**Background**

Potato growers and breeding stations want every plant photographed each week. Walking the rows takes too long, and a tractor crushes the crop. We are a small sheet-metal and welding shop with a few machine tools. We plan to build a self-driving scouting robot that straddles two crop rows, about 20 a year, each to a single customer's order. Customers bring different sensors and service the robot on the farm.

**Goals**

- Photograph both rows from above in one pass, with up to 50 kg of sensors shared equally between the rows.
- Work for 8 hours from its own 48 V supply at a mean draw of 500 W.
- Reach 1.4 m/s on the flat, and climb or cross a 12° slope of soft soil with full payload.
- Turn round and change rows on a headland 3 m deep.
- Stop for people, whether they stand, kneel or lie, in every direction of travel. An emergency stop is needed at each end.

**Constraints**

- Rows are 750 mm apart. The wheels run in furrows 1,500 mm apart, whose floors are 150 mm wide.
- The crop needs a free passage 1.15 m wide and 1.2 m high.
- For the trailer and the shed door, with wheels straight: at most 2.2 m long, 2.1 m wide and 2.3 m high.
- Mass without payload: 350 kg. A farm loader must be able to lift it.
- Any wheel may take a side load of 760 N at the ground, or be blocked while driven.
- Rain, dust, mud and wet foliage, all season.
- No press dies or casting patterns; one simple mould at most. Weld jigs and drill templates are fine. Two fitters assemble each robot.

---

**What the furrows and the headland decide**

The furrows fix the track at 1,500 mm, and nothing may hang in the passage between the wheels. So I carry everything on a roof, with a leg over each wheel. Across the rows the legs meet only at the roof. Along the row I can tie them lower down, because that space is above the furrow.

The headland decides the steering. With a 1,350 mm wheelbase and front steering alone, the tightest turn is about the middle of the rear axle. The front bumper's corner then sweeps a 1.86 m radius, or 3.7 m across. Skid steering would turn in less, but drags four tyres sideways through the ridges. With all four wheels steered, the robot turns about its own middle and sweeps 2.63 m. At 90° it drives sideways to the next rows. I allow ±135°, with hard stops at 140°.

**Loads**

My mass estimate by groups is 124 kg of wheel modules, 51 of steering, 64 of side frames, 39 of roof frame, 50 of skins and bumpers, 42 of batteries and 32 of electronics and fittings: 402 kg. That is over the target, so I size for 452 kg with payload, or 1,109 N a wheel. The 760 N side load is then a grip of 0.69.

On 12°, with rolling resistance taken as 0.1, the robot needs 4,434 × (0.208 + 0.098) = 1,357 N. I estimate the centre of mass at 1.07 m, which puts two thirds of the weight on the lower wheels. If they pull in proportion, each needs 1,357 × 0.26 × 0.334 = 118 N m.

**A wheel module that leaves the crop alone**

A 4.00-12 tyre is 106 mm wide and 520 mm across. It stands on the steering axis, so driving forces don't turn the steering. The wheel is held from outboard only, which leaves just a thin housing toward the crop.

A 1 kW, 3,000 rpm motor with a 50:1 reducer gives 3.18 × 50 × 0.88 = 140 N m and 60 rpm, or 1.63 m/s. In line with the axle, the motor, brake and encoder (205 mm) behind an 80 mm reducer would make the robot 2.26 m wide. So the reducer is right-angled and the motor stands upright, and the housing ends 183 mm from the steering axis.

The axle runs in two 35 mm taper roller bearings, the nearer one only 9 mm from the wheel's middle. The reducer rides on the axle's keyed tail. Four soft bushes take its torque, so it can't fight the bearings. At 250 N m peak each bush screw sees 250 / (4 × 0.07495) = 834 N. Its 10 mm shoulder passes right through the 10 mm upright, so the thread isn't bent.

**Steering inside the leg**

Turning a standing tyre takes roughly 1,109 × 0.69 × 0.05 = 38 N m. A 400 W hollow-shaft gearmotor gives 1.27 × 100 × 0.8 = 102 N m, and 250 N m peak for ruts. It stands inside the leg, above a jaw coupling that takes up the offset between welded plates.

The spindle runs in two 50 mm taper roller bearings 90 mm apart. The side load puts 760 × 804 / 90 = 6.8 kN on the lower one. At the 44 mm neck between them the spindle sees 433 N m, or 66 MPa, which is little for quenched 42CrMo4 (yield about 650). Its 30 mm bore carries the drive's leads up the steering axis, where they only twist, over 0.8 m. A slip ring would be one more thing to seal.

**Legs and roof: the side load's way up**

Each leg is a 210 × 135 mm box of two folded 5052 halves, 4 mm below the splice and 5 mm above. The splice lets a lower leg come off with its steering. A 180 × 100 mm beam ties the lower legs of each side. Shims under its ends take up welding scatter.

Sideways the leg is a cantilever: 760 N × 1.49 m = 1,132 N m at its top. Plain bending of the box is only about 7 MPa, or 13 beside the hatch, but the roof bolts stand outside its corners, and the corners take the load alone. Hence the 5 mm sheet and the 15 mm head plate welded inside and out. I estimate 73 MPa at the weld's toe, against 80 MPa yield for welded 5052. A blocked wheel gives an estimated 78 MPa where the battery bay joins the leg. Both margins are thin and need a load test. The usual 1.5 against yield allows only 80 / 1.5 = 53 MPa, so the upper legs need thicker sheet and get heavier. The bay's 2 mm tray and 3 mm frame may need it too, as a thicker leg may not relieve their side of the weld; both cases are still to be worked out.

Two cross rails of 80 × 40 × 2 mm tube share each leg's moment: 572 N m on 9.34 cm³ is 61 MPa. In welded aluminium that would leave little, so the roof frame is S355. Steel against aluminium in the wet calls for primer on both and sealant between. The legs bolt from below into tapped bars inside the rails.

**Energy and electronics**

Two 48 V, 50 Ah packs hold 4.8 kWh, or 9.6 hours at 500 W. They sit between the upper legs, out of the passage and lower than in the roof. A 160 W solar laminate uses roof area that is there anyway. Four wheel motors at 25 A and four steering motors at 10 A make 140 A, and two 240 W converters add 10 A. That leaves the 150 A main fuse no margin, so the controllers need lower current limits.

Controllers, computers and safety relay stand on two rubber-mounted trays under the roof, with the looms tied to two rails between them. The converters are fed ahead of the contactors, so the computers stay awake after a stop. A slotted rail runs above each row, 375 mm from the middle, and takes 25 kg of whatever the customer brings.

**People**

Each bumper rides on two springs of 30 N at rest and 60 N after 50 mm. That travel is enough to brake from 0.3 m/s (32 mm, with 46 left at the trip), but not from 1.63 m/s, which takes about 360 mm. The bars also pass above somebody who kneels or lies. So six radars look out and down to the soil, but the lower beams hide the furrow between the wheels. A person within 2 m slows the robot to 0.3 m/s, and one within 0.6 m stops it. Stops cut the drives' torque, drop the contactors and close the brakes.

**Making twenty a year**

Laser cutting and folding need no special dies, so skins, legs, bays and trays are sheet. The roof frame's rails and the lower beams are sawn tube. Shafts are turned and their bearing seats ground; the bearing housings are turned and bored. The bumper guides are printed in PA12, since they combine a bore, a switch seat and a rail plug. The rubber corner guards take the one mould. Motors, bearings, wheels, radars and all electronics but one input and output board are bought.

The fitters build hubs and steering cartridges on the bench, then the two sides, and bolt these under the roof frame. Belly, trays, wheels, batteries and covers follow, with the bumpers last. For service, the steering motor comes out through a hatch in the leg, a battery behind its side panel, and a wheel module off six M8 screws, once its wheel, splash liner and drive cover are off and its leads unplugged.

**Check against the brief**

- Both rows, 50 kg: load met, with one camera rail over each row: 25 kg in mid-span give 67 N m / 5.9 cm³ = 11 MPa of 160. The view isn't shown: 195 mm above a 1.2 m crop, a lens needs 125° for a 750 mm row.
- 8 hours: met on paper, 9.6 h from full new packs at 500 W. Below 8 / 9.6 = 83% capacity they must be replaced. Holding 1.4 m/s on soft soil takes 443 × 1.4 = 620 W at the wheels alone, so that speed can't be kept up all day.
- 1.4 m/s: met, 1.63 m/s.
- 12° on soft soil: to be tested. The sum gives 118 of 140 N m, but it rests on an assumed rolling resistance. At 15° the lower wheels would need about 130 N m empty, but 146 N m with payload, which only the peak rating covers. Tipping is estimated at 32° lengthwise and 35° sideways.
- 3 m headland: met, 2.63 m.
- Furrow: met, 106 mm tyre in 150 mm.
- Passage: met, 1,294 mm wide and 1,385 mm high under the radar hoods. With the wheels at 20° about 1.18 m of width is left, and past 26° less than 1.15 m, so harder steering is for the headland only.
- Envelope: met, 1,990 of 2,200 mm long, 1,897 of 2,100 mm wide over the bumper guards, 2,062 of 2,300 mm high.
- 350 kg: missed, about 402 kg. I know no cheap way to shed 52 kg, so I ask the buyer: will 402 kg do, plus what the thicker sheet adds?
- Lifting: to be tested. From a spreader, four eye bolts of 230 kg take about 101 kg each, but the posts under them are welded to the end rails' 2 mm walls and need a proof load, as a torn wall would drop the robot.
- Side load and blocked wheel: missed, with an estimated 73 and 78 MPa at the welds against 53 allowed. The thicker legs and their joints to the bays are still to be worked out and load-tested.
- Emergency stops: met in number, one at each end, but at 1.81 and 1.71 m both stand above the 1.7 m that ISO 13850 advises.
- Stopping for people: missed for somebody lying between one side's wheels, until the side radars move below the beams. The rest is to be tested. Whether the radars tell a person from foliage needs a field trial.
- Weather: to be tested. Gaskets, lips and drains are in place.
- Tooling: met, one mould.
- Two fitters: to be tested. A finished side weighs about (124 + 51 + 64) / 2 = 120 kg and needs a hoist.

I also accept that there is no suspension and no track adjustment. Tyres and frame twist must take up uneven ground; how much, before a wheel lifts, is still open. Another row spacing needs another roof.

**Still to do**

The model that follows has none of this yet, and all five hold up its release:

1. Recalculate the upper legs and their joints to the bays, redraw them and load-test a welded side in both cases.
2. Proof-load the lifting posts.
3. Get the buyer's answer on the mass.
4. Move the side radars and lower the stop buttons.
5. Work out the current limits, the lens angle and the frame's twist.

design.py (build123d, millimetres) builds the pieces and their assembly, and ends with product, the parts list, where each made piece names the folder of its shop programs. Its other words: bodies: what moves as one, the first standing still; joins: how the copies of a body hold; joints: a tree, each at 0 in the pose drawn; stops: copies that meet at the end of a range; couples: gears, screws, belts and cables; followers: pushed along until they touch; rolls: how it runs on the floor; springs: their two ends; cables: drawn only; order: each copy with the way it comes from, and how far; show: about six seconds of the product at work; along: threaded on before the wire is fixed; carries: the load of its use; yearly: how many are made in a year; spec: the ratings, loads, sizes and flows of such a product; drives: what moves each axis; tools: tool points with their payload. Part 1 of 5:

FILE: design.py
"""Row-straddling field scout: a solar roof on four legs, each with a steered and driven wheel. X is forward, Y left."""
import math
from functools import cache

from build123d import *


def sin(angle):
    return math.sin(math.radians(angle))


def cos(angle):
    return math.cos(math.radians(angle))


def tan(angle):
    return math.tan(math.radians(angle))


def circle(pitch_d, count, first=0):
    """Points on a bolt circle."""
    return [(pitch_d / 2 * cos(first + 360 * k / count), pitch_d / 2 * sin(first + 360 * k / count)) for k in range(count)]


def both(*points):
    """Each point and its mirror image in x."""
    return [(side * x, y) for x, y in points for side in ((1, -1) if x else (1,))]


def four(x, y):
    return both((x, y), (x, -y))


def on(face, points, z=0):
    """Places on a face, heads up."""
    return [face * Pos(x, y, z) for x, y in points]


def under(face, points, z=0):
    """Places on a face, heads down."""
    return [face * Pos(x, y, z) * FLIP for x, y in points]


def behind(places, depth):
    """Where the nuts of these screws bear."""
    return [place * Pos(0, 0, -depth) * FLIP for place in places]


def lifted(places, z):
    return [place * Pos(0, 0, z) for place in places]


def each(frames, places):
    return [frame * place for frame in frames for place in places]


def within(datum, places):
    return [datum.inverse() * place for place in places]


def setback(thickness, angle=90):
    """From a fold's outer corner to where the sheet is flat again."""
    return (BEND_R[thickness] + thickness) * tan(angle / 2)


HERE, FLIP = Location(), Rot(180, 0, 0)
UP, DOWN = (Align.CENTER, Align.CENTER, Align.MIN), (Align.CENTER, Align.CENTER, Align.MAX)
FACE_DOWN, KEY_SEAT = Plane(Rot(0, 180, 0)), Rot(0, 90, 0)

# ---------------------------------------------------------------- standard sizes
CLEAR = {3: 3.4, 4: 4.5, 5: 5.5, 6: 6.6, 8: 9, 10: 11, 12: 13.5}  # clearance holes
THREADS = {4: (0.7, 3.3), 5: (0.8, 4.2), 6: (1, 5), 8: (1.25, 6.8), 10: (1.5, 8.5), 12: (1.75, 10.2)}  # pitch, tap drill
CAP_HEAD = {3: (5.5, 3, 2.5), 4: (7, 4, 3), 5: (8.5, 5, 4), 6: (10, 6, 5), 8: (13, 8, 6)}  # ISO 4762: across, high, key
BUTTON_HEAD = {4: (7.6, 2.2, 2.5), 5: (9.5, 2.75, 3), 6: (10.5, 3.3, 4)}  # ISO 7380
BUTTON_FLANGE = (13.6, 1.2)  # ISO 7380-2 M6: across, thick
CSK_HEAD, CSK_DEPTH = 17.92, 4.96  # ISO 10642 M8
CLINCH = {4: (5.4, 7.9, 2), 5: (6.4, 8.7, 2), 6: (8.7, 11, 4)}  # self-clinching nuts: hole, body, height
RIVET_NUT, RIVET_NUT_HEAD = {6: (9, 13, 14, 6.5), 8: (11, 15, 19, 8)}, 1.5  # blind rivet nuts: hole, head, length under it, thread
FLUSH_HEAD = 10  # of the countersunk M6 rivet nut
FLANGE_HEAD = {8: (18, 1.2, 13, 8), 10: (22.3, 1.5, 15, 9.2)}  # DIN 6921 and 6923: flange, its edge, across flats, high
SHOULDER_SCREW = {10: (8, 13, 16, 7, 5)}  # ISO 7379: thread, its length, head across, high, key
WASHER = (10.5, 20, 2)  # ISO 7089 M10
LOCK_NUT, CLINCH_STUD = (5, 8, 4.7, 6.2), (5, 12)  # ISO 7040: thread, across flats, hexagon, high; self-clinching stud, flush behind its sheet
KEYWAY_DEPTH = {8: (4, 3.3), 14: (5.5, 3.8)}  # DIN 6885, by the key's width: in the shaft, in the hub
SMALL_GROMMET = (12, 15, ((0, 0, 6),))  # hole, lip, and its cables: x, y, diameter
DRIVE_LEADS, STEER_LEADS = ((0, -5, 12), (4.5, 6, 6), (-4.5, 6, 5)), ((16, 0, 8), (-16, 0, 6))  # motor, encoder, brake; motor, encoders
SENSOR_GROMMET, PACK_GROMMET, LEG_GROMMET = (20, 24, ((0, 0, 6),)), (50, 56, ((0, 0, 19),)), (50, 56, DRIVE_LEADS + STEER_LEADS)  # split; the plugs pass their holes
GROMMET_BARB = 0.7
STUD_PLAY = 0.3  # in the hole of a panel fitting
SHAFT_FIT, HOUSING_FIT = 0.02, 0.03  # interference of the bearing seats, m5 and N7
SLIDE_FIT = 0.02  # play of the seats under the cones that a nut sets, g6
SEAT_LAND, RELIEF_RAMP = 3, 30  # each seat runs on past its cone, then the shaft drops to its relief
CLOCK_D, CLOCK_PLAY, CLOCK_ANGLE = 6, 0.1, 30  # a dowel between two screws lets a flange go on one way only
TAPPING_D, TAPPING_PILOT, TAPPING_CLEAR = 4.8, 3.8, 5.5
STANDOFF_HOLE, STANDOFF_H = 4.2, 10
BUTTON_HOLE = 22.3  # IEC 60947 panel hole
MOUNT_D, MOUNT_H, MOUNT_TAP = 25, 20, 6  # rubber mounts
BEND_R = {1.2: 1.5, 2: 2, 2.5: 3, 3: 4, 4: 5, 5: 6.5}  # inside radius for each sheet
SKIN = 2
GASKET_T, GASKET_GAP = 2, 1.4  # closed-cell foam, free and squeezed
LEAD_IN, FINE_PITCH = 0.5, 1.5
SKIN_FLOAT = 1.5  # each way, between the roof's covers and what they are screwed to

# ---------------------------------------------------------------- layout
WHEELBASE, TRACK = 1350, 1500
STEER_RANGE, STEER_STOP = 135, 140
STEER_RATIO, DRIVE_RATIO = 100, 50
HALVES = [HERE, Rot(0, 0, 180)]  # left side and front end, then right side and rear end
LEGS = [Pos(end * WHEELBASE / 2, TRACK / 2) for end in (1, -1)]
CORNERS = each(HALVES, LEGS)  # on the floor under each steering axis, +y outboard
CORNER_NAMES = ["front left", "rear left", "rear right", "front right"]
SIDE = Pos(0, TRACK / 2)

# ---------------------------------------------------------------- wheel and hub: z runs outboard from the wheel's middle, y is up
TYRE_D, TYRE_W = 520, 106  # 4.00-12
RIM_D, RIM_W, RIM_FLANGE, RIM_T = 304, 70, 14, 2.5
DISC_Z, DISC_T = -26, 4
AXLE = Location(Plane((0, 0, TYRE_D / 2), x_dir=(-1, 0, 0), z_dir=(0, 1, 0)))
STUDS, STUD_HOLE, WHEEL_PILOT = circle(100, 5, 54), 13, 60
AXLE_FLANGE_D, AXLE_FLANGE_T = 126, 10
HUB_BEARING, HUB_SEAL, HUB_NUT = (35, 62, 18), (50, 72, 8), (35, 52, 11)  # 32007, seal and locknut: bore, outside, width
HUB_NOSE, HUB_D, HUB_WAIST = -10, 82, 55
HUB_LIP_D, LABYRINTH_D, LABYRINTH_GAP = 78, 70.5, 1  # a lip on the hub runs over a collar on the axle, ahead of the seal
HUB_FLANGE_D, HUB_FLANGE_T, HUB_SPIGOT, SPIGOT_L = 116, 14, 75, 3
HUB_SCREWS = circle(98, 6)
UPRIGHT_Z, BRACKET_T = 84, 10
HUB_SPAN = UPRIGHT_Z  # the locknut stands out of the hub, where a hook spanner takes it
BRACKET_Z, REDUCER_GAP = UPRIGHT_Z + BRACKET_T, 3
REDUCER_Z = BRACKET_Z + REDUCER_GAP
TAIL_D, TAIL_FROM, TAIL_TO = 25, HUB_SPAN + 12, 166
AXLE_KEY, AXLE_KEY_Z = (8, 7, 50), 134  # DIN 6885
AXLE_HOLLOW = (44, 14)  # lightens the wheel pilot: across, deep
TAIL_FLOAT = 2  # the tail slides in the hollow shaft, so that only the hub bearings take thrust
FLANGE_BACK = DISC_Z + AXLE_FLANGE_T
HUB_SPACER = (40, 2, HUB_SPAN - 2 * HUB_BEARING[2])  # between the cones, ground to suit their end play: across, wall, long
AXLE_RELIEF = (HUB_BEARING[0], 32, HUB_BEARING[2] + SEAT_LAND, HUB_SPAN - HUB_BEARING[2] - SEAT_LAND)  # seats, root, from, to
AXLE_PROFILE = [(WHEEL_PILOT - 0.1, DISC_Z - 10, DISC_Z), (AXLE_FLANGE_D, DISC_Z, FLANGE_BACK), (LABYRINTH_D, FLANGE_BACK, HUB_NOSE - LABYRINTH_GAP), (HUB_SEAL[0], HUB_NOSE - LABYRINTH_GAP, 0),
                (HUB_BEARING[0] + SHAFT_FIT, 0, HUB_SPAN / 2), (HUB_BEARING[0] - SLIDE_FIT, HUB_SPAN / 2, TAIL_FROM), (TAIL_D - 0.02, TAIL_FROM, TAIL_TO)]  # diameter, from, to
AXLE_THREAD = (HUB_SPAN - 1, TAIL_FROM)
HUB_OUTSIDE = [(HUB_LIP_D, FLANGE_BACK + LABYRINTH_GAP, HUB_NOSE), (HUB_D, HUB_NOSE, UPRIGHT_Z - HUB_FLANGE_T), (HUB_FLANGE_D, UPRIGHT_Z - HUB_FLANGE_T, UPRIGHT_Z),
               (HUB_SPIGOT - 0.1, UPRIGHT_Z, UPRIGHT_Z + SPIGOT_L)]
HUB_INSIDE = [(HUB_SEAL[1], FLANGE_BACK + LABYRINTH_GAP, HUB_NOSE + HUB_SEAL[2]), (HUB_BEARING[1] - HOUSING_FIT, HUB_NOSE + HUB_SEAL[2], HUB_BEARING[2]),
              (HUB_WAIST, HUB_BEARING[2], HUB_SPAN - HUB_BEARING[2]), (HUB_BEARING[1] - HOUSING_FIT, HUB_SPAN - HUB_BEARING[2], UPRIGHT_Z + SPIGOT_L)]

# ---------------------------------------------------------------- drive gearmotor: z along its output, y along its motor
DRIVE = AXLE * Pos(0, 0, REDUCER_Z)
DRIVE_FLANGE, DRIVE_FLANGE_T, DRIVE_BODY_D, DRIVE_L = 130, 12, 112, 80
DRIVE_SCREWS = four(53, 53)  # the reducer rides on the axle; four soft bushes on shoulder screws take its torque
DRIVE_SHOULDER = (10, 30)  # each shoulder goes right through a reamed hole in the upright, and its thread only holds a nut: 834 N bend it to 76 MPa
BUSH_D, BUSH_FLANGE_D, BUSH_L = 16, 22, DRIVE_SHOULDER[1] - BRACKET_T - WASHER[2]
REDUCER_GASKET = (110, 78, 4)  # outside, inside, free thickness
DRIVE_MOTOR, DRIVE_MOTOR_Y, BRAKE_Y, ENCODER_Y, DRIVE_TOP = 80, 90, 230, 270, 295
DRIVE_SOCKETS = [(52, 16, BRAKE_Y, 20), (-50, 0, DRIVE_TOP, 16), (50, -18, ENCODER_Y, 14)]  # motor, encoder, brake: x, offset, mouth, plug

# ---------------------------------------------------------------- wheel bracket
SEAT_Z = 670  # where the spindle's flange sits
SEAT = Pos(0, 0, SEAT_Z)
BRACKET_W, BRACKET_IN, BRACKET_OUT, UPRIGHT_FOOT = 140, -58, 140, -70
UPRIGHT_TOP = SEAT_Z - BRACKET_T - TYRE_D / 2
UPRIGHT_WINDOWS = [(180, 76, 200), (340, 90, 64)]  # middle, wide, high: one to lighten it, one for the cables
CHEEK_T = 4
CHEEK = [(BRACKET_IN + 4, -4), (BRACKET_IN + 4, -22), (UPRIGHT_Z + 4, -85), (UPRIGHT_Z + 4, -430), (BRACKET_Z + 8, -430), (BRACKET_Z + 32, -330),
         (BRACKET_OUT - 4, -85), (BRACKET_OUT - 4, -4)]  # it runs on past the hub
CHEEKS = [Location(Plane((x, 0, SEAT_Z), x_dir=(0, 1, 0), z_dir=(1, 0, 0))) for x in (BRACKET_W / 2, -BRACKET_W / 2 - CHEEK_T)]
SPINDLE_CIRCLE, SPINDLE_DOWEL_L = 82, 16
SPINDLE_SCREWS, SPINDLE_DOWEL = circle(SPINDLE_CIRCLE, 6), circle(SPINDLE_CIRCLE, 1, CLOCK_ANGLE)  # the dowel keeps the wheel's toe when a module is changed
TOP_WINDOW, TOP_WINDOWS = (46, 26), both((35, 117))  # they lighten the top where it only carries the hood
WALL_SCREWS = both((54, 100), (54, 230))
HOOD_POST, HOOD_POST_H = (0, 125), 15

# ---------------------------------------------------------------- wheel housing
HOUSING_W, HOUSING_OUT, HOUSING_IN, HOUSING_TAPER = 380, 183, -103, 15
HOUSING_TOP = SEAT_Z + HOOD_POST_H + SKIN - TYRE_D / 2
SHOULDER, HOUSING_FOOT = 243, -100
FOOT_X = HOUSING_W / 2 - (SHOULDER - HOUSING_FOOT) * tan(HOUSING_TAPER)
TAPER = [(-HOUSING_W / 2, SHOULDER), (-FOOT_X, HOUSING_FOOT), (FOOT_X, HOUSING_FOOT), (HOUSING_W / 2, SHOULDER)]
WALL_Z = UPRIGHT_Z - SKIN
HOOD_SLOT, LID_LIP = 76, 32
LID_R, ARCH_X = 510, HOUSING_W / 2 - 2 * SKIN
LID_CENTRE = SHOULDER - math.sqrt(LID_R**2 - ARCH_X**2)
ARCH_RISE = TYRE_D / 2 + 60 - SHOULDER  # 46 off the tread at its ends, 60 at its crown: what gets in, gets through
ARCH_R = round((ARCH_X**2 + ARCH_RISE**2) / (2 * ARCH_RISE))
ARCH_CENTRE = SHOULDER - math.sqrt(ARCH_R**2 - ARCH_X**2)
ARCH_ANGLE = 2 * math.degrees(math.asin(ARCH_X / ARCH_R))
ARCH_L = UPRIGHT_Z - HOUSING_IN - SKIN
DRIVE_COVER, LID, WALL = AXLE * Pos(0, 0, HOUSING_OUT), AXLE * Pos(0, 0, HOUSING_IN), AXLE * Pos(0, 0, WALL_Z)
HOOD = AXLE * Pos(0, HOUSING_TOP)
LID_SCREWS = [AXLE * Pos(side * (HOUSING_W / 2 + SKIN), SHOULDER + 22, HOUSING_IN + 19) * Rot(0, side * 90, 0) for side in (1, -1)]
FOOT_SCREW = [AXLE * Pos(0, HOUSING_FOOT, WALL_Z + 19) * Rot(90, 0, 0)]
HOOD_SCREW = on(SEAT, [HOOD_POST], HOOD_POST_H + SKIN)

# ---------------------------------------------------------------- legs
LEG_L, LEG_W, LEG_T, PLATE_T = 210, 135, 4, 12
UPPER_LEG_T, HEAD_T = 5, 15  # a side load at the tyre reaches the roof bolts through the upper leg's corners
FOOT_Z, JOINT_Z, FRAME_Z = 710, 1102, 1505
FLANGE_L, FLANGE_W, FLANGE_R, FLANGE_T = 236, 182, 10, 8
LOWER_LEG_H, UPPER_LEG_H = JOINT_Z - FOOT_Z - 2 * PLATE_T, FRAME_Z - HEAD_T - JOINT_Z - FLANGE_T
FOOT, JOINT = Pos(0, 0, FOOT_Z), Pos(0, 0, JOINT_Z)
FLANGE_ROW = 80.5
FLANGE_SCREWS = both((70, FLANGE_ROW), (0, FLANGE_ROW), (70, -FLANGE_ROW), (0, -FLANGE_ROW))
FLANGE_DOWELS, FLANGE_DOWEL = [(35, FLANGE_ROW), (-45, -FLANGE_ROW)], (8, 20)  # unevenly set, so that a lower leg goes on one way round
DOWEL_PLAY = 0.3  # in a hole that is cut before welding
BAND_SCREWS = four(113, 30)
FOOT_DRAINS = both((88, 0))
LEG_HATCH = Location(Plane((0, -LEG_W / 2, 1303), x_dir=(1, 0, 0), z_dir=(0, -1, 0)))  # inboard: the steering gearmotor comes out here
LEG_HATCH_SIZE, LEG_WINDOW, LEG_HATCH_SCREWS = (172, 364), (130, 338), both((76, -150), (76, 0), (76, 150))
HEAD_L, HEAD_W, GUSSET_W, GUSSET_H, GUSSET_T, GUSSET_LAND = 300, 184, 40, 100, 6, 24
HEAD_WAIST, HEAD_R = (160, 150), 8  # between its bolted ends the head plate is only as wide as its weld needs
HEAD_OPENING, LEG_CAP_SIZE, THIN = (170, 112), (196, 138), 1.2  # the cap shuts the top of the leg
RAIL_X = 131  # from the leg's middle to the rails that it bolts to
ROOF_BOLT_Y, ROOF_BOLT_SLOT = 77, 4  # clear of the battery bay; the slots take up the welded frames' scatter in length
ROOF_BOLTS = four(RAIL_X, ROOF_BOLT_Y)
ROOF_DOWEL, ROOF_DOWEL_Y = (10, 20), 30  # one leg of each side takes its dowel in a hole, the other in a slot
ROOF_DOWEL_HOLE, ROOF_DOWEL_SLOT = ROOF_DOWEL[0] + DOWEL_PLAY, ROOF_BOLT_SLOT + 2
GUSSET = Location(Plane((-GUSSET_T / 2, LEG_W / 2, FRAME_Z - HEAD_T), x_dir=(0, 1, 0), z_dir=(1, 0, 0)))
BAND_H, BAND_T, BAND_SEAM, BAND_SLIT_X = 100, 3, 0.4, 35
BAND = JOINT * Pos(0, 0, FLANGE_T)
BEAM_H, BEAM_W, BEAM_T, BEAM_Z = 180, 100, 3, 870
BEAM_PLATE, BEAM_PLATE_T, BEAM_SCREWS = (116, 260), 8, four(40, 115)
BAY_L = WHEELBASE - LEG_L
SHIM_T = 2  # picked from 0 to 4, once both legs stand on their dowels
BEAM_GAP = RIVET_NUT_HEAD + SHIM_T
BEAM_L = BAY_L - 2 * (BEAM_PLATE_T + BEAM_GAP)
LOWER_LEG = FOOT * Pos(0, 0, PLATE_T)
LEG_TURNS = [leg * turn for leg, turn in zip(LEGS, HALVES)]  # -x toward the other leg of that side
HEADS = lifted(LEG_TURNS, FRAME_Z)
BEAM_SEAT = Location(Plane((-LEG_L / 2, 0, BEAM_Z), x_dir=(0, -1, 0), z_dir=(-1, 0, 0)))
BEAM_DRAINS, DRAIN_D = both((BEAM_L / 2 - 50, 0)), 6

# ---------------------------------------------------------------- steering: heights from the spindle's seat
STEER_BEARING, STEER_SEAL, STEER_NUT = (50, 80, 20), (70, 90, 10), (50, 70, 13)  # 32010, seal and locknut
SEAL_RING, UPPER_SEAL = (50, 60, 20), (60, 80, 8)  # a hardened ring on the upper bearing, and the seal that runs on it
LOWER_CONE, BEARING_PITCH = 34, 90
UPPER_CONE = LOWER_CONE + BEARING_PITCH + STEER_BEARING[2]
STOP_ARM_Z = UPPER_CONE + SEAL_RING[2]
SPINDLE_PILOT, SPINDLE_FLANGE_D, SPINDLE_FLANGE_T = 50, 98, 12
COUPLING_D, COUPLING_HUB, COUPLING_GAP, COUPLING_SPACER = 80, 45, 24, 80  # two spiders 104 apart take 1.6 of offset between the leg's welded plates
STUB_D, STUB_FROM = 45, STOP_ARM_Z + 23
STUB_TO = STUB_FROM + COUPLING_HUB
SPINDLE_BORE, INSERT_L = 30, 20  # the drive's leads run up the steering axis, and twist over 0.8 m
STUB_KEY, STUB_KEY_Z = (14, 9, 40), (STUB_FROM + STUB_TO) / 2  # DIN 6885
TAB_W, TAB_DEPTH, TAB_FROM = 12, 4.8, STOP_ARM_Z - 7
SPINDLE_RELIEF = (STEER_BEARING[0], 44, LOWER_CONE + STEER_BEARING[2] + SEAT_LAND, UPPER_CONE - STEER_BEARING[2] - SEAT_LAND)  # seats, root, from, to
BETWEEN_CONES = (LOWER_CONE + UPPER_CONE) / 2
SPINDLE_PROFILE = [(SPINDLE_PILOT - 0.1, -5, 0), (SPINDLE_FLANGE_D, 0, SPINDLE_FLANGE_T), (STEER_SEAL[0], SPINDLE_FLANGE_T, LOWER_CONE),
                   (STEER_BEARING[0] + SHAFT_FIT, LOWER_CONE, BETWEEN_CONES), (STEER_BEARING[0] - SLIDE_FIT, BETWEEN_CONES, STUB_FROM), (STUB_D - 0.02, STUB_FROM, STUB_TO)]
SPINDLE_INSIDE = [(SPINDLE_BORE, SPINDLE_PROFILE[0][1], STUB_TO)]
SPINDLE_THREAD = (STOP_ARM_Z + 4, STUB_FROM)
COLLAR_D, COLLAR_T, COLLAR_SINK, CARTRIDGE_D, CARTRIDGE_WAIST = 134, 18, 8.5, 100, 72
CARTRIDGE_PLAY = 0.2  # the plates are bored before they are welded in
CARTRIDGE_CIRCLE, CARTRIDGE_SINK_D, HOUSING_DOWEL_L = 116, 14.5, 24
CARTRIDGE_SCREWS, HOUSING_DOWEL = circle(CARTRIDGE_CIRCLE, 6), circle(CARTRIDGE_CIRCLE, 1, CLOCK_ANGLE)  # the dowel clocks the stop block to the leg
LOWER_CUP, UPPER_CUP, CARTRIDGE_H = (SEAT_Z - FOOT_Z + z for z in (LOWER_CONE + STEER_BEARING[2], UPPER_CONE - STEER_BEARING[2], STOP_ARM_Z - 1))
CARTRIDGE_OUTSIDE = [(COLLAR_D, -COLLAR_T, 0), (CARTRIDGE_D - CARTRIDGE_PLAY, 0, CARTRIDGE_H)]
CARTRIDGE_INSIDE = [(STEER_SEAL[1], -COLLAR_T, STEER_SEAL[2] - COLLAR_T), (STEER_BEARING[1] - HOUSING_FIT, STEER_SEAL[2] - COLLAR_T, LOWER_CUP),
                    (CARTRIDGE_WAIST, LOWER_CUP, UPPER_CUP), (STEER_BEARING[1] - HOUSING_FIT, UPPER_CUP, CARTRIDGE_H)]
ARM_T, ARM_D, FINGER_W, FINGER_R = 8, 68, 16, 48
BLOCK_T, BLOCK_IN, BLOCK_OUT = 10, 37, 49.5
BLOCK, BLOCK_SCREWS, BLOCK_TAP = FOOT * Pos(0, 0, CARTRIDGE_H), [(45 * cos(a), 45 * sin(a)) for a in (162, 180, 198)], 12
COUPLING = SEAT * Pos(0, 0, STUB_FROM)
SPACER_Z = COUPLING_HUB + COUPLING_GAP
UPPER_HUB = COUPLING * Pos(0, 0, 2 * SPACER_Z + COUPLING_SPACER) * FLIP
STEER_FLANGE, STEER_FLANGE_T, STEER_SPIGOT, STEER_BODY_D = 112, 8, 95, 110
STEER_SCREWS = circle(135, 4, 45)  # turned with an extension, from above the motor
STEER_MOTOR_Z, STEER_ENCODER_Z, STEER_TOP = 75, 145, 170
STEER_SOCKETS, SOCKET_H = [(36, 18), (-36, 16)], 12  # motor, encoders: x, plug; on top, behind the leg's hatch

# ---------------------------------------------------------------- battery bay
BAY_Z, BAY_W, BAY_FRAME_T = 1198, 120, 3
BAY_H = FRAME_Z - HEAD_T - BAY_Z
BAY_FRAME_LAP = 0.7  # the frame runs on to the legs' rounded corners, and is welded to them
BAY_RELIEF = 6  # the top corners of tray and frame clear the head plates' fillets, and are closed by their own welds
BAY = SIDE * Pos(0, 0, BAY_Z)
BAY_FRAME = BAY * Pos(0, BAY_W / 2) * Rot(-90, 0, 180)  # y is up, z outboard
BAY_WINDOW, BAY_SILL, BAY_DRAIN_D = (1040, 210), 38, 8
BAY_DRAINS = four(BAY_L / 2 - 26, 40)
PANEL_SCREWS = both(*[(237 * k, y) for k in range(3) for y in (20, 265)], (541, 87), (541, 198))
PANEL_NOTCH = (42, 12)  # its top corners pass the roof bolts' heads
BATTERY, PAD_T = (720, 105, 180), 3
HANDLE, HANDLE_Z = (45, 95, 12), 120  # one on each end of a pack: reach, wide, thick
BATTERY_Y = (BATTERY[1] - BAY_W) / 2 + SKIN
PACK = BAY * Pos(0, BATTERY_Y, SKIN + PAD_T)
STRAP_X, STRAP_W, STRAP_T, STRAP_TAB, STRAP_LIP, STRAP_TRAVEL = 200, 60, 4, 46, 60, 4
STRAPS = [BAY * Pos(x, SKIN - BAY_W / 2, SKIN + PAD_T + BATTERY[2]) for x in (STRAP_X, -STRAP_X)]
STRAP_SCREWS = each(STRAPS, [Pos(0, STRAP_T, STRAP_TAB - 16) * Rot(-90, 0, 0)])
CHOCK_L, CHOCK_H, CHOCK_T, PACK_PLAY = 90, 25, 3, 0.5  # angles that keep the pack from sliding along the bay
CHOCKS = [BAY * Pos(0, BATTERY_Y, SKIN) * turn * Pos(BATTERY[0] / 2 + PACK_PLAY, 0) for turn in HALVES]
PACK_SOCKET_X = 300
BAY_GROMMET = on(BAY, [(PACK_SOCKET_X, 0)], BAY_H)

# ---------------------------------------------------------------- roof frame
RAIL_H, RAIL_W, RAIL_T, SIDE_RAIL_T, RAIL_R = 80, 40, 2, 1.5, 4
END_RAIL_X, INNER_RAIL_X, SIDE_RAIL_Y = WHEELBASE / 2 + RAIL_X, WHEELBASE / 2 - RAIL_X, 858
SIDE_RAIL_L, CROSS_RAIL_L = 2 * END_RAIL_X + RAIL_W, 2 * SIDE_RAIL_Y - RAIL_W
ROOF = Pos(0, 0, FRAME_Z)
SIDE_RAIL, END_RAIL, INNER_RAIL = (ROOF * Pos(x, y, RAIL_H / 2) for x, y in ((0, SIDE_RAIL_Y), (END_RAIL_X, 0), (INNER_RAIL_X, 0)))
BOSS_SIZE = (30, CROSS_RAIL_L - TRACK - 2, 10)  # a tapped bar in each end of a cross rail, welded at the mouth, where the rail isn't bent
BOSSES = on(ROOF, both((END_RAIL_X, TRACK / 2), (INNER_RAIL_X, TRACK / 2)), RAIL_T)
BOSS_THREADS = [(0, ROOF_BOLT_Y), (0, -ROOF_BOLT_Y)]
BOLT_PLACES = each(HEADS, on(HERE, ROOF_BOLTS))
DOWEL_PLACES = each(BOSSES[:2], on(HERE, [(0, ROOF_DOWEL_Y)], -RAIL_T))
POST_D, POST_Y, EYE_TAP = 20, 675, 20
POSTS = on(ROOF, both((END_RAIL_X, POST_Y)), RAIL_H)

# ---------------------------------------------------------------- roof skin
ROOF_X, SKIRT_Y = SIDE_RAIL_L / 2 + RIVET_NUT_HEAD + SKIN, SIDE_RAIL_Y + RAIL_W / 2 + RIVET_NUT_HEAD + SKIN
SKIRT_Z, KNEE_Z, DECK_Z, SLOPE = 1503, 1645, 1795, 50
DECK_Y = SKIRT_Y - (DECK_Z - KNEE_Z) / tan(SLOPE)
POST_H = DECK_Z - SKIN - FRAME_Z - RAIL_H
COVER_HOLE, EYE_HOLE = 6 + 2 * SKIN_FLOAT, CLEAR[12]  # under the flanged heads and the eye bolts' collars
DRIP_GAP, DRIP_LIP, END_COVER_DROP = 3.5, 16, 6  # the roof is folded down over both end covers, with room for two weldments' scatter
DRIP_X = ROOF_X + DRIP_GAP + SKIN
END_GASKET, END_GASKET_TOP = (1510, DRIP_LIP - END_COVER_DROP, 5), DECK_Z - FRAME_Z - END_COVER_DROP  # foam that shuts that room
HUMP_L, HUMP_W, HUMP_H, HUMP_SIDE, HUMP_END, HUMP_LIP = 2 * DRIP_X - 104, 740, 50, 40, 45, 25
BORDER_IN = HUMP_W / 2 + (HUMP_H + SKIN) / tan(HUMP_SIDE) + 1.5
HUMP_LIP_X = ROOF_X - SKIN - 0.5
EAVE_X, EAVE_LIP = DRIP_X - setback(SKIN) - 1, 11  # the roof laps over each side cover, from end to end
COVER_TUCK, EAVE_GASKET_W = 5, 8  # the cover's edge and its gasket are held between that lip and the eave rail, all along
EAVE_RAIL_L, EAVE_RAIL_TOP, EAVE_RAIL_LEG = 1560, 20, 34
KNEE, DECK, HUMP = Pos(0, SKIRT_Y, KNEE_Z), Pos(0, 0, DECK_Z), Pos(0, 0, DECK_Z + HUMP_H)
HUMP_END_FACE = HUMP * Pos(HUMP_L / 2, 0) * Rot(0, 0, -90) * Rot(-HUMP_END, 0, 0)  # y runs down it
BORDER = DECK * Pos(0, DECK_Y + (SKIN + GASKET_GAP) / sin(SLOPE))
EAVE_RAIL = DECK * Pos(0, DECK_Y - SKIN * tan(SLOPE / 2), -SKIN)
SKIRT_FACE, SLOPE_FACE = KNEE * Rot(-90, 0, 0), DECK * Pos(0, DECK_Y) * Rot(-SLOPE, 0, 0)  # y runs down each face
END_FACE = Location(Plane((ROOF_X, 0, FRAME_Z), x_dir=(0, 1, 0), z_dir=(1, 0, 0)))  # y runs up it
END_FRAME, END_FRAME_FLANGE, END_FRAME_FOOT = END_FACE * Pos(0, 0, -SKIN), 42, 1240
END_WINDOWS, END_WINDOW_W = both((270, 0), (565, 0)), 260
DECK_SCREW_Y, DECK_TAB = 540, 120
DECK_SCREWS = on(DECK, [(END_RAIL_X, side * DECK_SCREW_Y) for side in (1, -1)])
SCREW_ROW, CORNER_SCREW_X = 26, 803
RAIL_ROW = KNEE_Z - FRAME_Z - SCREW_ROW
SKIRT_SCREWS = on(SKIRT_FACE, both(*[(310 * k, RAIL_ROW) for k in range(3)], (CORNER_SCREW_X, RAIL_ROW)))
CORNER_SCREWS = on(SKIRT_FACE, both((CORNER_SCREW_X, 21))) + on(SLOPE_FACE, both((CORNER_SCREW_X, 48), (CORNER_SCREW_X, 138)))
EAVE_ROW, SWITCH_SCREW_X = 23, 205
EAVE_SCREWS = on(SLOPE_FACE, both((670, EAVE_ROW)))
EAVE_MIDDLE = on(SLOPE_FACE, both((0, EAVE_ROW), (SWITCH_SCREW_X, EAVE_ROW)))
END_RAIL_SCREWS = on(END_FACE, both((310, SCREW_ROW), (558, SCREW_ROW), (790, SCREW_ROW)))
END_FRAME_SCREWS = on(END_FACE, both((291, 250), (590, 250), (740, 221), (808, 147)))
HATCH_W, HATCH_H, HATCH_WINDOW = 250, 258, (170, 130, 168)  # window: wide, high, its middle's height
HATCH, HATCH_FACE = END_FACE * Pos(0, 142, GASKET_GAP), END_FACE * Pos(0, 0, GASKET_GAP + SKIN)
HATCH_SCREWS = on(HATCH_FACE, both((105, 100), (105, 252)))
GAUGE, GAUGE_SIZE, GAUGE_SCREWS = HATCH_FACE * Pos(0, 128), (96, 36), both((58, 0))
BUZZER = HATCH_FACE * Pos(0, 205)
ISOLATOR, ISOLATOR_D, ISOLATOR_DEEP, ISOLATOR_SCREWS = HATCH_FACE * Pos(0, 145), 60, 70, both((42, 0))  # on the rear hatch
REAR_STOP, RELEASE_SOCKET = on(HATCH_FACE, both((45, 205)))  # on the rear hatch
SWITCH_PANEL, SWITCH_PANEL_SIZE = SLOPE_FACE * Pos(0, 102), (500, 174)
SWITCH_LINE, SWITCH_WINDOW = SLOPE_FACE * Pos(0, 96), (470, 76)
SWITCH_SCREWS = on(SLOPE_FACE, both((0, 173), (SWITCH_SCREW_X, 173)), SKIN)
SWITCH_PITCH = 70
SWITCH_ROW = on(HALVES[1] * SWITCH_LINE, [(SWITCH_PITCH * (3 - k), 0) for k in range(7)], SKIN)  # from the rear
CHARGE_SOCKET, RESET_BUTTON, SELECTORS = SWITCH_ROW[0], SWITCH_ROW[3], SWITCH_ROW[1:3] + SWITCH_ROW[4:]

# ---------------------------------------------------------------- on the roof
SOLAR, CELL_PITCH, CELLS = (1510, 680, 3), 162, (9, 4)
SOLAR_MARGIN_T, SOLAR_SCREWS = 2.6, four(744, 110) + four(744, 325)
SOLAR_BOX, SOLAR_BOX_HOLE = (-600, 0), 60
DISCS, WHIPS = on(DECK, [(0, 640), (0, -640)]), on(DECK, [(205, 520), (-365, -520)])
FRONT_CAMERAS, TOWER = on(DECK, [(738, 495), (738, -495)]), DECK * Pos(-710, 500)
DISC_STUD = 15.875  # 5/8-11 UNC survey thread
SMALL_STUD, LARGE_STUD, STUD_L, TOWER_H = 12, 20, 16, 267
EYES = [Pos(p.position.X, p.position.Y, DECK_Z) * Rot(0, 0, 90 * (p.position.X > 0)) for p in each(HALVES, POSTS)]  # 100 kg each, from a spreader
STOP = HUMP * Pos(HUMP_L / 2, 0) * Rot(0, HUMP_END, 0) * Pos(42, 0)  # x runs down the hump's front
STOP_BOX, STOP_SCREWS = (40, 56, 56), [(0, 38), (0, -38)]
STOP_GROMMET = HUMP * Pos(HUMP_L / 2 - 14, 0)

# ---------------------------------------------------------------- bumpers
BAR_W, BAR_H, BAR_T, BAR_CORNER, BAR_X, BAR_Z = 50, 40, 2, 4, 958, 1530
BAR_STRAIGHT, BAR_R, BAR_SWEEP, BAR_TAIL = 1540, 150, 35, 80  # its ends clear the roof's corners when it is pushed home
BAR = Pos(BAR_X, 0, BAR_Z)
BAR_ENDS = [turn * Pos(-BAR_R, BAR_STRAIGHT / 2) for turn in (HERE, FLIP)]  # the centres of its two bends
GUARD_T, GUARD_LEAD = 12, 20
BUMPER_ARM_T, BUMPER_ARM_Y = 3, SIDE_RAIL_Y + RAIL_W / 2 - RAIL_R
BUMPER_ARMS = on(ROOF, [(ROOF_X, side * (BUMPER_ARM_Y - BUMPER_ARM_T / 2)) for side in (1, -1)])
LEDGE = BAR_Z - BAR_H / 2 - FRAME_Z - 1  # the bar lands on it if somebody leans on the bar
ARM_WEB = [(-76, 0), (-76, -8), (-25, -50), (55, -50), (95, -17), (95, LEDGE), (15, LEDGE), (10, 0)]
ARM_ROOM = (BUMPER_ARM_Y - BUMPER_ARM_T - 1.5, LEDGE + 1.5)  # the corner that the guides and end covers leave free for it

# A sprung buffer in each end of the side rails carries the bar: z runs out of the end cover, y is up
BUMPER_TRAVEL, BUFFER_Y, BUFFER_Z = 50, 851, BAR_Z - FRAME_Z
BUFFERS = on(END_FACE, both((BUFFER_Y, BUFFER_Z)))
PLUNGER_D, PLUNGER_BACK, PLUNGER_TAP, GUIDE_PLAY = 16, -51, 15, 0.5
SWITCH_Z, NECK_D, NECK_L, RAMP = -30, 11, 6, 30  # the switch feels into a neck, whose ramp forces it open after 4 mm
RAMP_L = (PLUNGER_D - NECK_D) / 2 / tan(RAMP)
PLUNGER_NECK = (PLUNGER_D, NECK_D, SWITCH_Z - NECK_L / 2 - RAMP_L, SWITCH_Z + NECK_L / 2 + RAMP_L, RAMP)
SPIGOT_D, SPIGOT_PLAY, CUP_D, CUP_DEPTH = 12, 0.5, 22, 14  # the spigot swivels on its pin, so that either end of the bar can give alone
PIN, PIN_PLAY, PIN_Z = (5, 20), 0.2, BUMPER_TRAVEL + CUP_DEPTH / 2  # a spring pin: it grips in the spigot and is loose in the cup
PIN_WALL, PIN_TAPER, PIN_SLOT = 1, 1, 0.6  # ISO 8752, as fitted; its slot lies in the line of the load
CUP_FLOAT = 6  # one cup places the bar; the other is slotted along it, for the two weldments' scatter, for heat and for a one-ended push
PLUNGER_PROFILE = [(PLUNGER_D, PLUNGER_BACK, BUMPER_TRAVEL - 0.5), (SPIGOT_D, BUMPER_TRAVEL - 0.5, BUMPER_TRAVEL + CUP_DEPTH - 1)]
SPRING_D, SPRING_WIRE, SPRING_COILS, SPRING_FREE, SPRING_L = 15, 1.5, 30, 160, 110  # 0.6 N/mm: 30 N at rest, 60 N pushed home
STEM = (10, 120)  # a shoulder screw: it guides the spring and is the forward stop
GUIDE_BACK, GUIDE_D, GUIDE_NOSE_D, GUIDE_WALL, GUIDE_FIT = PLUNGER_BACK - STEM[1], 20, 22, 10, 0.3
SWITCH_BLOCK_Z, NUT_GROOVE = -44, 14  # the groove passes the skirt's rivet nut
SWITCH_L, SWITCH_TIP, SWITCH_PIN_D, SWITCH_STROKE, SWITCH_PLUG, SWITCH_NUT = 65, 5, 5, 3, 12, (18, 6)
BUMPER_SWITCHES = each(BUFFERS, [Pos(0, NECK_D / 2, SWITCH_Z) * Rot(-90, 0, 0)])
SWITCH_RAIL = RAIL_H - BUFFER_Z - NECK_D / 2  # from the switch's tip up to the top of the rail
TAIL_ROOT = (BAR * BAR_ENDS[0] * Rot(0, 0, BAR_SWEEP) * Pos(BAR_R - BAR_W / 2, 0)).position
CUP_L = TAIL_ROOT.X - (BUFFER_Y - TAIL_ROOT.Y) * tan(BAR_SWEEP) - ROOF_X - BUMPER_TRAVEL
CUPS = [place * turn * Pos(0, 0, BUMPER_TRAVEL) for place, turn in zip(BUFFERS, HALVES)]
CROSS_PIN = Pos(0, 0, PIN_Z) * Rot(-90, 0, 0)
CUP_PIN = Pos(0, 0, -BUMPER_TRAVEL) * CROSS_PIN

# Two hoods hang on the bar's inner face, and a radar in each looks out under it: z is the way of travel, y is up
RADAR_HOOD_W, RADAR_HOOD_H, RADAR_HOOD_DEEP, RADAR_HOOD_TOP, RADAR_Y = 170, 160, 40, 15, 405
RADAR_HOODS = [BAR * Location(Plane((-BAR_W / 2 - RADAR_HOOD_DEEP, y, 0), x_dir=(0, 1, 0), z_dir=(1, 0, 0))) for y in (RADAR_Y, -RADAR_Y)]
RADAR_TAB_W, RADAR_TAB_H, RADAR_TAB_Y = 22, 26, -2
RADAR_SCREWS = [(x, RADAR_TAB_Y + y) for x, y in four(RADAR_HOOD_W / 2 + 12, 7)]  # two in each tab hold the radar's aim
# A radar's face leans between its foot's z and -y, so that its 120 degrees reach from above the level to the soil straight below
RADAR_W, RADAR_H, RADAR_EDGE, RADAR_TILT, RADOME = 90, 60, 12, 45, (76, 54, 3)
RADAR_DEEP = RADAR_EDGE + (RADAR_H - RADAR_EDGE) * tan(RADAR_TILT)
RADAR_FACE = Pos(0, -RADAR_EDGE / 2, (RADAR_EDGE + RADAR_DEEP) / 2) * Rot(RADAR_TILT, 0, 0)
RADAR_SOCKET, RADAR_EARS = Pos(0, RADAR_H / 2 + 10, 24) * Rot(-90, 0, 0), both((RADAR_W / 2 + 12, 0))
HOOD_RADAR, HOOD_GROMMET = Pos(0, -100, THIN), Pos(0, -38) * FLIP
RADARS = each(RADAR_HOODS, [HOOD_RADAR])
SIDE_RADAR = BAY * Pos(0, RADAR_H / 2 + setback(SKIN) + 1 - BAY_W / 2) * FLIP  # under each battery bay, for sideways and crabwise travel

# ---------------------------------------------------------------- inside the roof
BELLY_T, BELLY_RIB, BELLY_RIB_L = THIN, 25, 1540
BELLY = ROOF * Pos(0, 0, RAIL_H)
BELLY_SCREWS = on(BELLY, both((0, SIDE_RAIL_Y), (450, SIDE_RAIL_Y)), BELLY_T)
LOOM_RAIL, LOOM_L, LOOM_H, LOOM_LIP = BELLY * Pos(0, 75, BELLY_T), 1130, 133, 28  # the cables that cross the roof are tied to it
LOOM_SCREWS = on(LOOM_RAIL, both((INNER_RAIL_X, -16)), BELLY_T)
LOOM_WINDOW, LOOM_WINDOWS, TIE_SLOT, TIE_SLOTS = (190, 100), (220, 5), (8, 3), (50, 22)  # sizes; pitch and count
FRAME_FOOT_SCREWS = on(BELLY, [(END_RAIL_X, side * y) for side in (1, -1) for y in (150, 450)], BELLY_T + SKIN)
LEG_GROMMETS = on(BELLY, both((WHEELBASE / 2, TRACK / 2)), BELLY_T)
BELLY_GROMMET, CAMERA_GROMMET = on(BELLY, [(PACK_SOCKET_X, TRACK / 2), (0, 150)], BELLY_T)
RADAR_GROMMETS = on(BELLY, both((750, RADAR_Y), (0, 660)), BELLY_T)  # front, rear, side
BELLY_DRAINS = on(BELLY, both((0, 825), (400, 825)), BELLY_T)  # for condensate
FAN, FAN_SIZE, FAN_SCREWS = BELLY * Pos(WHEELBASE / 2, 330, BELLY_T), (92, 25), four(41.25, 41.25)
FILTER_T = 10  # under each fan; the filtered air keeps the roof a little above outside pressure
GRILLES, GRILLE, GRILLE_PITCH, GRILLE_SLOTS = both((FAN.position.X, FAN.position.Y)), (66, 5), 9, 8  # inlet and outlet, both facing the ground
TRAY_L, TRAY_W, TRAY_T, TRAY_RIM = 1130, 380, 2.5, 26
TRAY_WINDOW, TRAY_WINDOWS = (170, 110), both((-420, -90))
TRAY_LEDGE = 14  # under a large unit the tray is open but for this rim
TRAY, TRAY_MOUNTS = BELLY * Pos(0, 400, RIVET_NUT_HEAD + MOUNT_H + TRAY_T), four(INNER_RAIL_X, 160)
MOUNT_PLACES = on(TRAY, TRAY_MOUNTS, -TRAY_T - MOUNT_H)
EAR_T = 3
UNITS = {  # tray (0 left, 1 right), places, case, sockets
    "Main fuse": (1, [(-190, 110)], (200, 60, 45), 12),
    "Contactor": (1, [(-30, 110), (75, 110)], (56, 56, 60), 3),
    "Motor bus": (1, [(215, 110)], (130, 60, 35), 7),
    "Brake chopper": (1, [(150, 28)], (200, 80, 50), 2),
    "Charge relay": (1, [(-60, 28)], (100, 60, 40), 6),
    "Logic bus": (1, [(-220, 28)], (120, 50, 30), 8),
    "Converter 24 V": (1, [(-200, -70)], (140, 75, 32), 2),
    "Converter 12 V": (1, [(-10, -70)], (140, 75, 32), 4),
    "Solar charger": (1, [(190, -70)], (130, 90, 40), 2),
    "Navigation computer": (0, [(170, -80)], (210, 130, 60), 8),
    "Motion computer": (0, [(-60, -90)], (130, 90, 35), 6),
    "Radio receiver": (0, [(-230, -90)], (100, 70, 28), 4),
    "Inertial unit": (0, [(400, -100)], (50, 40, 22), 1),
    "Satellite receiver": (0, [(220, 100)], (120, 80, 30), 5),
    "Safety relay": (0, [(25, 80)], (170, 100, 60), 26),
    "Brake relay": (0, [(-200, -2)], (130, 60, 35), 7),
}
CONTROLLER, CONTROLLER_PLACES = ((190, 130, 40), 9), both((425, 70))
BOARD, BOARD_SIZE, BOARD_CORNER, BOARD_T, BOARD_HOLES = TRAY * Pos(-160, 90, STANDOFF_H - TRAY_T), (130, 80), 3, 1.6, four(60, 35)
BOARD_TERMINALS = [(-42, 33), (-20, 33), (8, 33), (35, 33), (-30, -33), (10, -33), (38, -33)]  # supply, bus, lamp, buzzer, switches, fans
PROFILE, PROFILE_L, SLOT_LIP, SLOT_DEPTH = 40, 1130, 4.5, 12.2  # 40 mm profile with slot 8
CAMERA_RAIL = ROOF * Pos(0, TRACK / 4, -PROFILE / 2)
PROFILE_SCREWS, PROFILE_SINK_D = under(CAMERA_RAIL, both((INNER_RAIL_X, 0)), SLOT_DEPTH - PROFILE / 2), 11
CAMERA_PLATE, CAMERA_PLATE_SIZE = CAMERA_RAIL * Pos(0, 0, -PROFILE / 2) * FLIP, (300, 120, 5)
PLATE_SCREWS = both((134, 0))
CROP_CAMERA, CROP_LAMP, CAMERA_SIZE, LAMP_SIZE = Pos(-55, 0), Pos(55, 0), (80, 80, 60), (100, 80, 35)
CAMERA_EARS = [(0, 48), (0, -48)]

RIVET_NUTS = lifted(SKIRT_SCREWS + END_RAIL_SCREWS, -SKIN - RIVET_NUT_HEAD) + lifted(MOUNT_PLACES, -RIVET_NUT_HEAD)
FLUSH_NUTS = lifted(PROFILE_SCREWS, SLOT_DEPTH - PROFILE)  # the camera rails lie flat on the cross rails


def ears(case):
    """The screw holes of a cased unit: two, or four on a large one."""
    length, width, _ = case
    return four(length / 2 + 8, width / 2 - 15) if width > 100 else both((length / 2 + 8, 0))


def sockets(case, count):
    """Where the sockets stand on top of a cased unit: in one row, or in two if there are many."""
    length, width, height = case
    rows = (width / 4, -width / 4) if count > 10 else (0,)
    across = count // len(rows)
    return [Pos(length * ((k + 0.5) / across - 0.5), y, height + 10) for y in rows for k in range(across)]


def unit_places(name):
    half, points, _, _ = UNITS[name]
    return on(HALVES[half] * TRAY, points)


def tray_cases(half):
    """The middle and the case of each unit on one tray, in the tray's coordinates."""
    cases = [(points, case) for tray, points, case, _ in UNITS.values() if tray == half] + [(CONTROLLER_PLACES, CONTROLLER[0])]
    return [(point, case) for points, case in cases for point in points]


def tray_screws(half):
    return [(x + u, y + v) for (x, y), case in tray_cases(half) for u, v in ears(case)]


def rail_holes(rail):
    """The drilled holes of one rail, in its own coordinates: places, diameter, countersink, and whether they are drilled in the welded frame."""
    box = (SIDE_RAIL_L, RAIL_W) if rail is SIDE_RAIL else (RAIL_W, CROSS_RAIL_L)

    def mine(places):
        return [p for p in within(rail, each(HALVES, places)) if abs(p.position.X) < box[0] / 2 + 0.1 and abs(p.position.Y) < box[1] / 2 + 0.1]

    holes = [(mine(RIVET_NUTS), RIVET_NUT[6][0], 0, True),
             (mine(FLUSH_NUTS), RIVET_NUT[6][0], FLUSH_HEAD, True),
             (mine(lifted(BELLY_SCREWS, -BELLY_T) + lifted(LOOM_SCREWS, -2 * BELLY_T) + lifted(FRAME_FOOT_SCREWS, -BELLY_T - SKIN)), TAPPING_PILOT, 0, True),
             (mine(behind(BOLT_PLACES + DOWEL_PLACES, 0)), CLEAR[10], 0, False),
             (mine(lifted(BUMPER_SWITCHES, SWITCH_RAIL)), CLEAR[12], 0, False)]
    return [row for row in holes if row[0]]


# ================================================================ modelling helpers
def inset(points, distance, closed=False):
    """The line that runs parallel to a polyline, on its left."""
    corners = [Vector(*p) for p in points]
    normals = [Vector(0, 0, 1).cross(b - a).normalized() for a, b in zip(corners, corners[1:] + corners[:closed])]
    before, after = ([normals[-1]] + normals[:-1], normals) if closed else (normals[:1] + normals, normals + normals[-1:])
    moved = [p + (m + n) * (distance / (1 + m.dot(n))) for p, m, n in zip(corners, before, after)]
    return [(p.X, p.Y) for p in moved]


def folded(path, thickness, plane=Plane.XY):
    """The section of a folded sheet that lies on the left of a path, with its bend radii."""
    back, radius = inset(path, thickness), BEND_R[thickness]
    with BuildSketch(plane) as section:
        Polygon(*path, *reversed(back), align=None)
        for a, b, c, opposite in zip(path, path[1:], path[2:], back[1:]):
            turns_left = (b[0] - a[0]) * (c[1] - b[1]) > (b[1] - a[1]) * (c[0] - b[0])
            inner, outer = (opposite, b) if turns_left else (b, opposite)
            fillet(section.vertices().sort_by_distance(inner)[0], radius)
            fillet(section.vertices().sort_by_distance(outer)[0], radius + thickness)
    return section.sketch


def flange(face, a, b, thickness, length, angle=90, trim=0):
    """Folds a flange from the edge a-b of a sheet that lies on a face, left of that edge. Gives the flange's own face."""
    a, b = Vector(*a), Vector(*b)
    edge = face.location * Location(Plane((a + b) / 2, x_dir=a - b, z_dir=(0, 0, 1)))
    width, back = (b - a).length - 2 * trim, setback(thickness, angle)
    with BuildSketch(Plane(edge * Rot(90, 0, 0))) as root:
        Rectangle(width, thickness, align=(Align.CENTER, Align.MIN))
    revolve(root.sketch, Axis((edge * Pos(0, 0, BEND_R[thickness] + thickness)).position, Plane(edge).x_dir), angle)
    leg = Plane(edge * Pos(0, back) * Rot(angle, 0, 0))
    with BuildSketch(leg) as outline:
        Polygon((-width / 2, back), (width / 2, back), (width / 2, length), (-width / 2, length), align=None)
    extrude(outline.sketch, thickness)
    return leg


def pierce(places, diameter, depth=10):
    """Round holes, each from its place down its -z."""
    with Locations(*places):
        Cylinder(diameter / 2, depth, align=DOWN, mode=Mode.SUBTRACT)


def tap_blind(places, size, depth):
    """Blind tapped holes: the thread, and the core hole three pitches deeper."""
    pitch, core = THREADS[size]
    pierce(places, size, depth)
    pierce(places, core, depth + 3 * pitch)
    with Locations(*lifted(places, -depth - 3 * pitch)):
        Cone(0, core / 2, core / 2 / tan(59), align=DOWN, mode=Mode.SUBTRACT)


def turned_outline(outside, inside=()):
    """The half section of a turned piece from its steps, with a lead-in on every outer corner: (radius, z)."""
    bore = inside or [(0, outside[0][1], outside[-1][2])]
    corners = [(d / 2, z) for d, *ends in outside for z in ends] + [(d / 2, z) for d, *ends in bore for z in ends][::-1]
    outline = []
    for a, b, c in zip(corners[-1:] + corners, corners, corners[1:] + corners[:1]):
        p, q, r = Vector(*a), Vector(*b), Vector(*c)
        if b[0] and (q - p).cross(r - q).Z > 0 and min((q - p).length, (r - q).length) > LEAD_IN:
            outline += [(v.X, v.Y) for v in (q + (p - q).normalized() * LEAD_IN, q + (r - q).normalized() * LEAD_IN)]
        else:
            outline.append(b)
    return outline


def neck(outside, root, start, end, ramp=RELIEF_RAMP):
    """A neck in a shaft, with its two ramps: (diameter, z)."""
    run = (outside - root) / 2 / tan(ramp)
    return [(outside, start), (root, start + run), (root, end - run), (outside, end)]


def sink(points):
    """Takes a neck out of a shaft's half section."""
    (outside, start), *_, (_, end) = points
    Polygon((outside / 2 + 1, start), (outside / 2 + 1, end), *[(d / 2, z) for d, z in reversed(points)], align=None, mode=Mode.SUBTRACT)


def keyway(key, z, diameter):
    """The slot for a parallel key in a shaft along z, on its +x side."""
    depth = KEYWAY_DEPTH[key[0]][0]
    with BuildSketch(Plane.YZ.offset(diameter / 2 - depth)) as slot:
        with Locations((0, z)):
            SlotOverall(key[2], key[0], rotation=90)
    extrude(slot.sketch, depth + 1, mode=Mode.SUBTRACT)


def key_seat(key, z, diameter):
    return Pos(diameter / 2 - KEYWAY_DEPTH[key[0]][0], 0, z) * KEY_SEAT


def roof_outline(bottom):
    """The outside of the roof, seen from its end."""
    right = [(SKIRT_Y, bottom), (SKIRT_Y, KNEE_Z - FRAME_Z), (DECK_Y, DECK_Z - FRAME_Z)]
    return right + [(-y, z) for y, z in reversed(right)]


# ================================================================ wheel module
@cache
def make_axle():
    with BuildPart() as axle:
        with BuildSketch(Plane.XZ):
            Polygon(*turned_outline(AXLE_PROFILE), align=None)
            sink(neck(*AXLE_RELIEF))
        revolve(axis=Axis.Z)
        pierce(on(HERE, STUDS, DISC_Z + AXLE_FLANGE_T), STUD_HOLE, AXLE_FLANGE_T)
        pierce(under(HERE, [(0, 0)], AXLE_PROFILE[0][1]), *AXLE_HOLLOW)
        keyway(AXLE_KEY, AXLE_KEY_Z, TAIL_D)
    return axle.part


@cache
def make_hub_spacer():
    outside, wall, length = HUB_SPACER
    with BuildPart() as spacer:
        with BuildSketch():
            Circle(outside / 2)
            Circle(outside / 2 - wall, mode=Mode.SUBTRACT)
        extrude(amount=length)
    return spacer.part


@cache
def make_hub_housing():
    with BuildPart() as housing:
        with BuildSketch(Plane.XZ):
            Polygon(*turned_outline(HUB_OUTSIDE, HUB_INSIDE), align=None)
        revolve(axis=Axis.Z)
        pierce(on(HERE, HUB_SCREWS, UPRIGHT_Z), 8, HUB_FLANGE_T)
    return housing.part


@cache
def make_bracket_top():
    with BuildPart() as plate:
        with BuildSketch():
            with Locations((0, (BRACKET_IN + BRACKET_OUT) / 2)):
                RectangleRounded(BRACKET_W, BRACKET_OUT - BRACKET_IN, 3)
            Circle(SPINDLE_PILOT / 2, mode=Mode.SUBTRACT)
            with Locations(*TOP_WINDOWS):
                RectangleRounded(*TOP_WINDOW, 6, mode=Mode.SUBTRACT)
        extrude(amount=-BRACKET_T)
        pierce(on(HERE, SPINDLE_SCREWS), CLEAR[8], BRACKET_T)
        pierce(on(HERE, SPINDLE_DOWEL), CLOCK_D + CLOCK_PLAY, BRACKET_T)
        pierce(on(HERE, [HOOD_POST]), 6, BRACKET_T)
        chamfer(plate.edges().filter_by(GeomType.CIRCLE).group_by(Axis.Z)[-1].sort_by(SortBy.RADIUS)[-1], LEAD_IN)
    return plate.part


@cache
def make_bracket_upright():
    with BuildPart() as plate:
        with BuildSketch() as outline:
            with Locations((0, (UPRIGHT_FOOT + UPRIGHT_TOP) / 2)):
                Rectangle(BRACKET_W, UPRIGHT_TOP - UPRIGHT_FOOT)
            fillet(outline.vertices().group_by(Axis.Y)[0], 12)
            for y, width, height in UPRIGHT_WINDOWS:
                with Locations((0, y)):
                    RectangleRounded(width, height, 15, mode=Mode.SUBTRACT)
            Circle(HUB_SPIGOT / 2, mode=Mode.SUBTRACT)  # centres the hub
        extrude(amount=BRACKET_T)
        chamfer(plate.edges().filter_by(GeomType.CIRCLE).group_by(SortBy.RADIUS)[-1].sort_by(Axis.Z)[-1], LEAD_IN)
        with Locations(*on(HERE, HUB_SCREWS, BRACKET_T)):
            CounterSinkHole(CLEAR[8] / 2, CSK_HEAD / 2, counter_sink_angle=90)
        pierce(on(HERE, DRIVE_SCREWS, BRACKET_T), DRIVE_SHOULDER[0], BRACKET_T)
        pierce(on(HERE, WALL_SCREWS, BRACKET_T), 5, BRACKET_T)
    return plate.part


@cache
def make_bracket_cheek():
    with BuildPart() as cheek:
        with BuildSketch() as outline:
            Polygon(*CHEEK, align=None)
            fillet(outline.vertices(), 3)
        extrude(amount=CHEEK_T)
    return cheek.part


@cache
def make_reducer_gasket():
    outside, inside, thickness = REDUCER_GASKET
    with BuildPart() as gasket:
        with BuildSketch():
            Circle(outside / 2)
            Circle(inside / 2, mode=Mode.SUBTRACT)
        extrude(amount=thickness)
    return gasket.part


@cache
def make_drive_cover():
    edges = inset(TAPER, setback(SKIN))
    step = HOUSING_W / 2 - setback(SKIN) / cos(HOUSING_TAPER)
    with BuildPart() as cover:
        with BuildSketch(FACE_DOWN) as outline:
            Polygon(TAPER[0], (-step, SHOULDER), *edges[1:3], (step, SHOULDER), TAPER[3], (HOUSING_W / 2, HOUSING_TOP), (-HOUSING_W / 2, HOUSING_TOP), align=None)
            fillet(outline.vertices().group_by(Axis.Y)[-1], setback(SKIN))
        extrude(amount=SKIN)
        for a, b in zip(edges, edges[1:]):
            flange(FACE_DOWN, a, b, SKIN, HOUSING_OUT - WALL_Z + 2, trim=3.5)
        pierce(within(DRIVE_COVER, FOOT_SCREW), CLEAR[5])
    return cover.part


@cache
def make_wheel_hood():
    drop, inner = SHOULDER - HOUSING_TOP, HOUSING_IN + setback(SKIN)
    with BuildPart() as hood:
        extrude(folded([(HOUSING_W / 2, drop), (HOUSING_W / 2, 0), (-HOUSING_W / 2, 0), (-HOUSING_W / 2, drop)], SKIN, Plane.XY.offset(inner)), HOUSING_OUT - SKIN - inner)
        with BuildSketch(Plane.XZ):  # it slides on past the spindle
            SlotCenterPoint((0, inner / 2), (0, 0), HOOD_SLOT)
        extrude(amount=SKIN, mode=Mode.SUBTRACT)
        pierce(within(HOOD, LID_SCREWS), CLINCH[5][0])
        pierce(within(HOOD, HOOD_SCREW), CLEAR[6])
    return hood.part
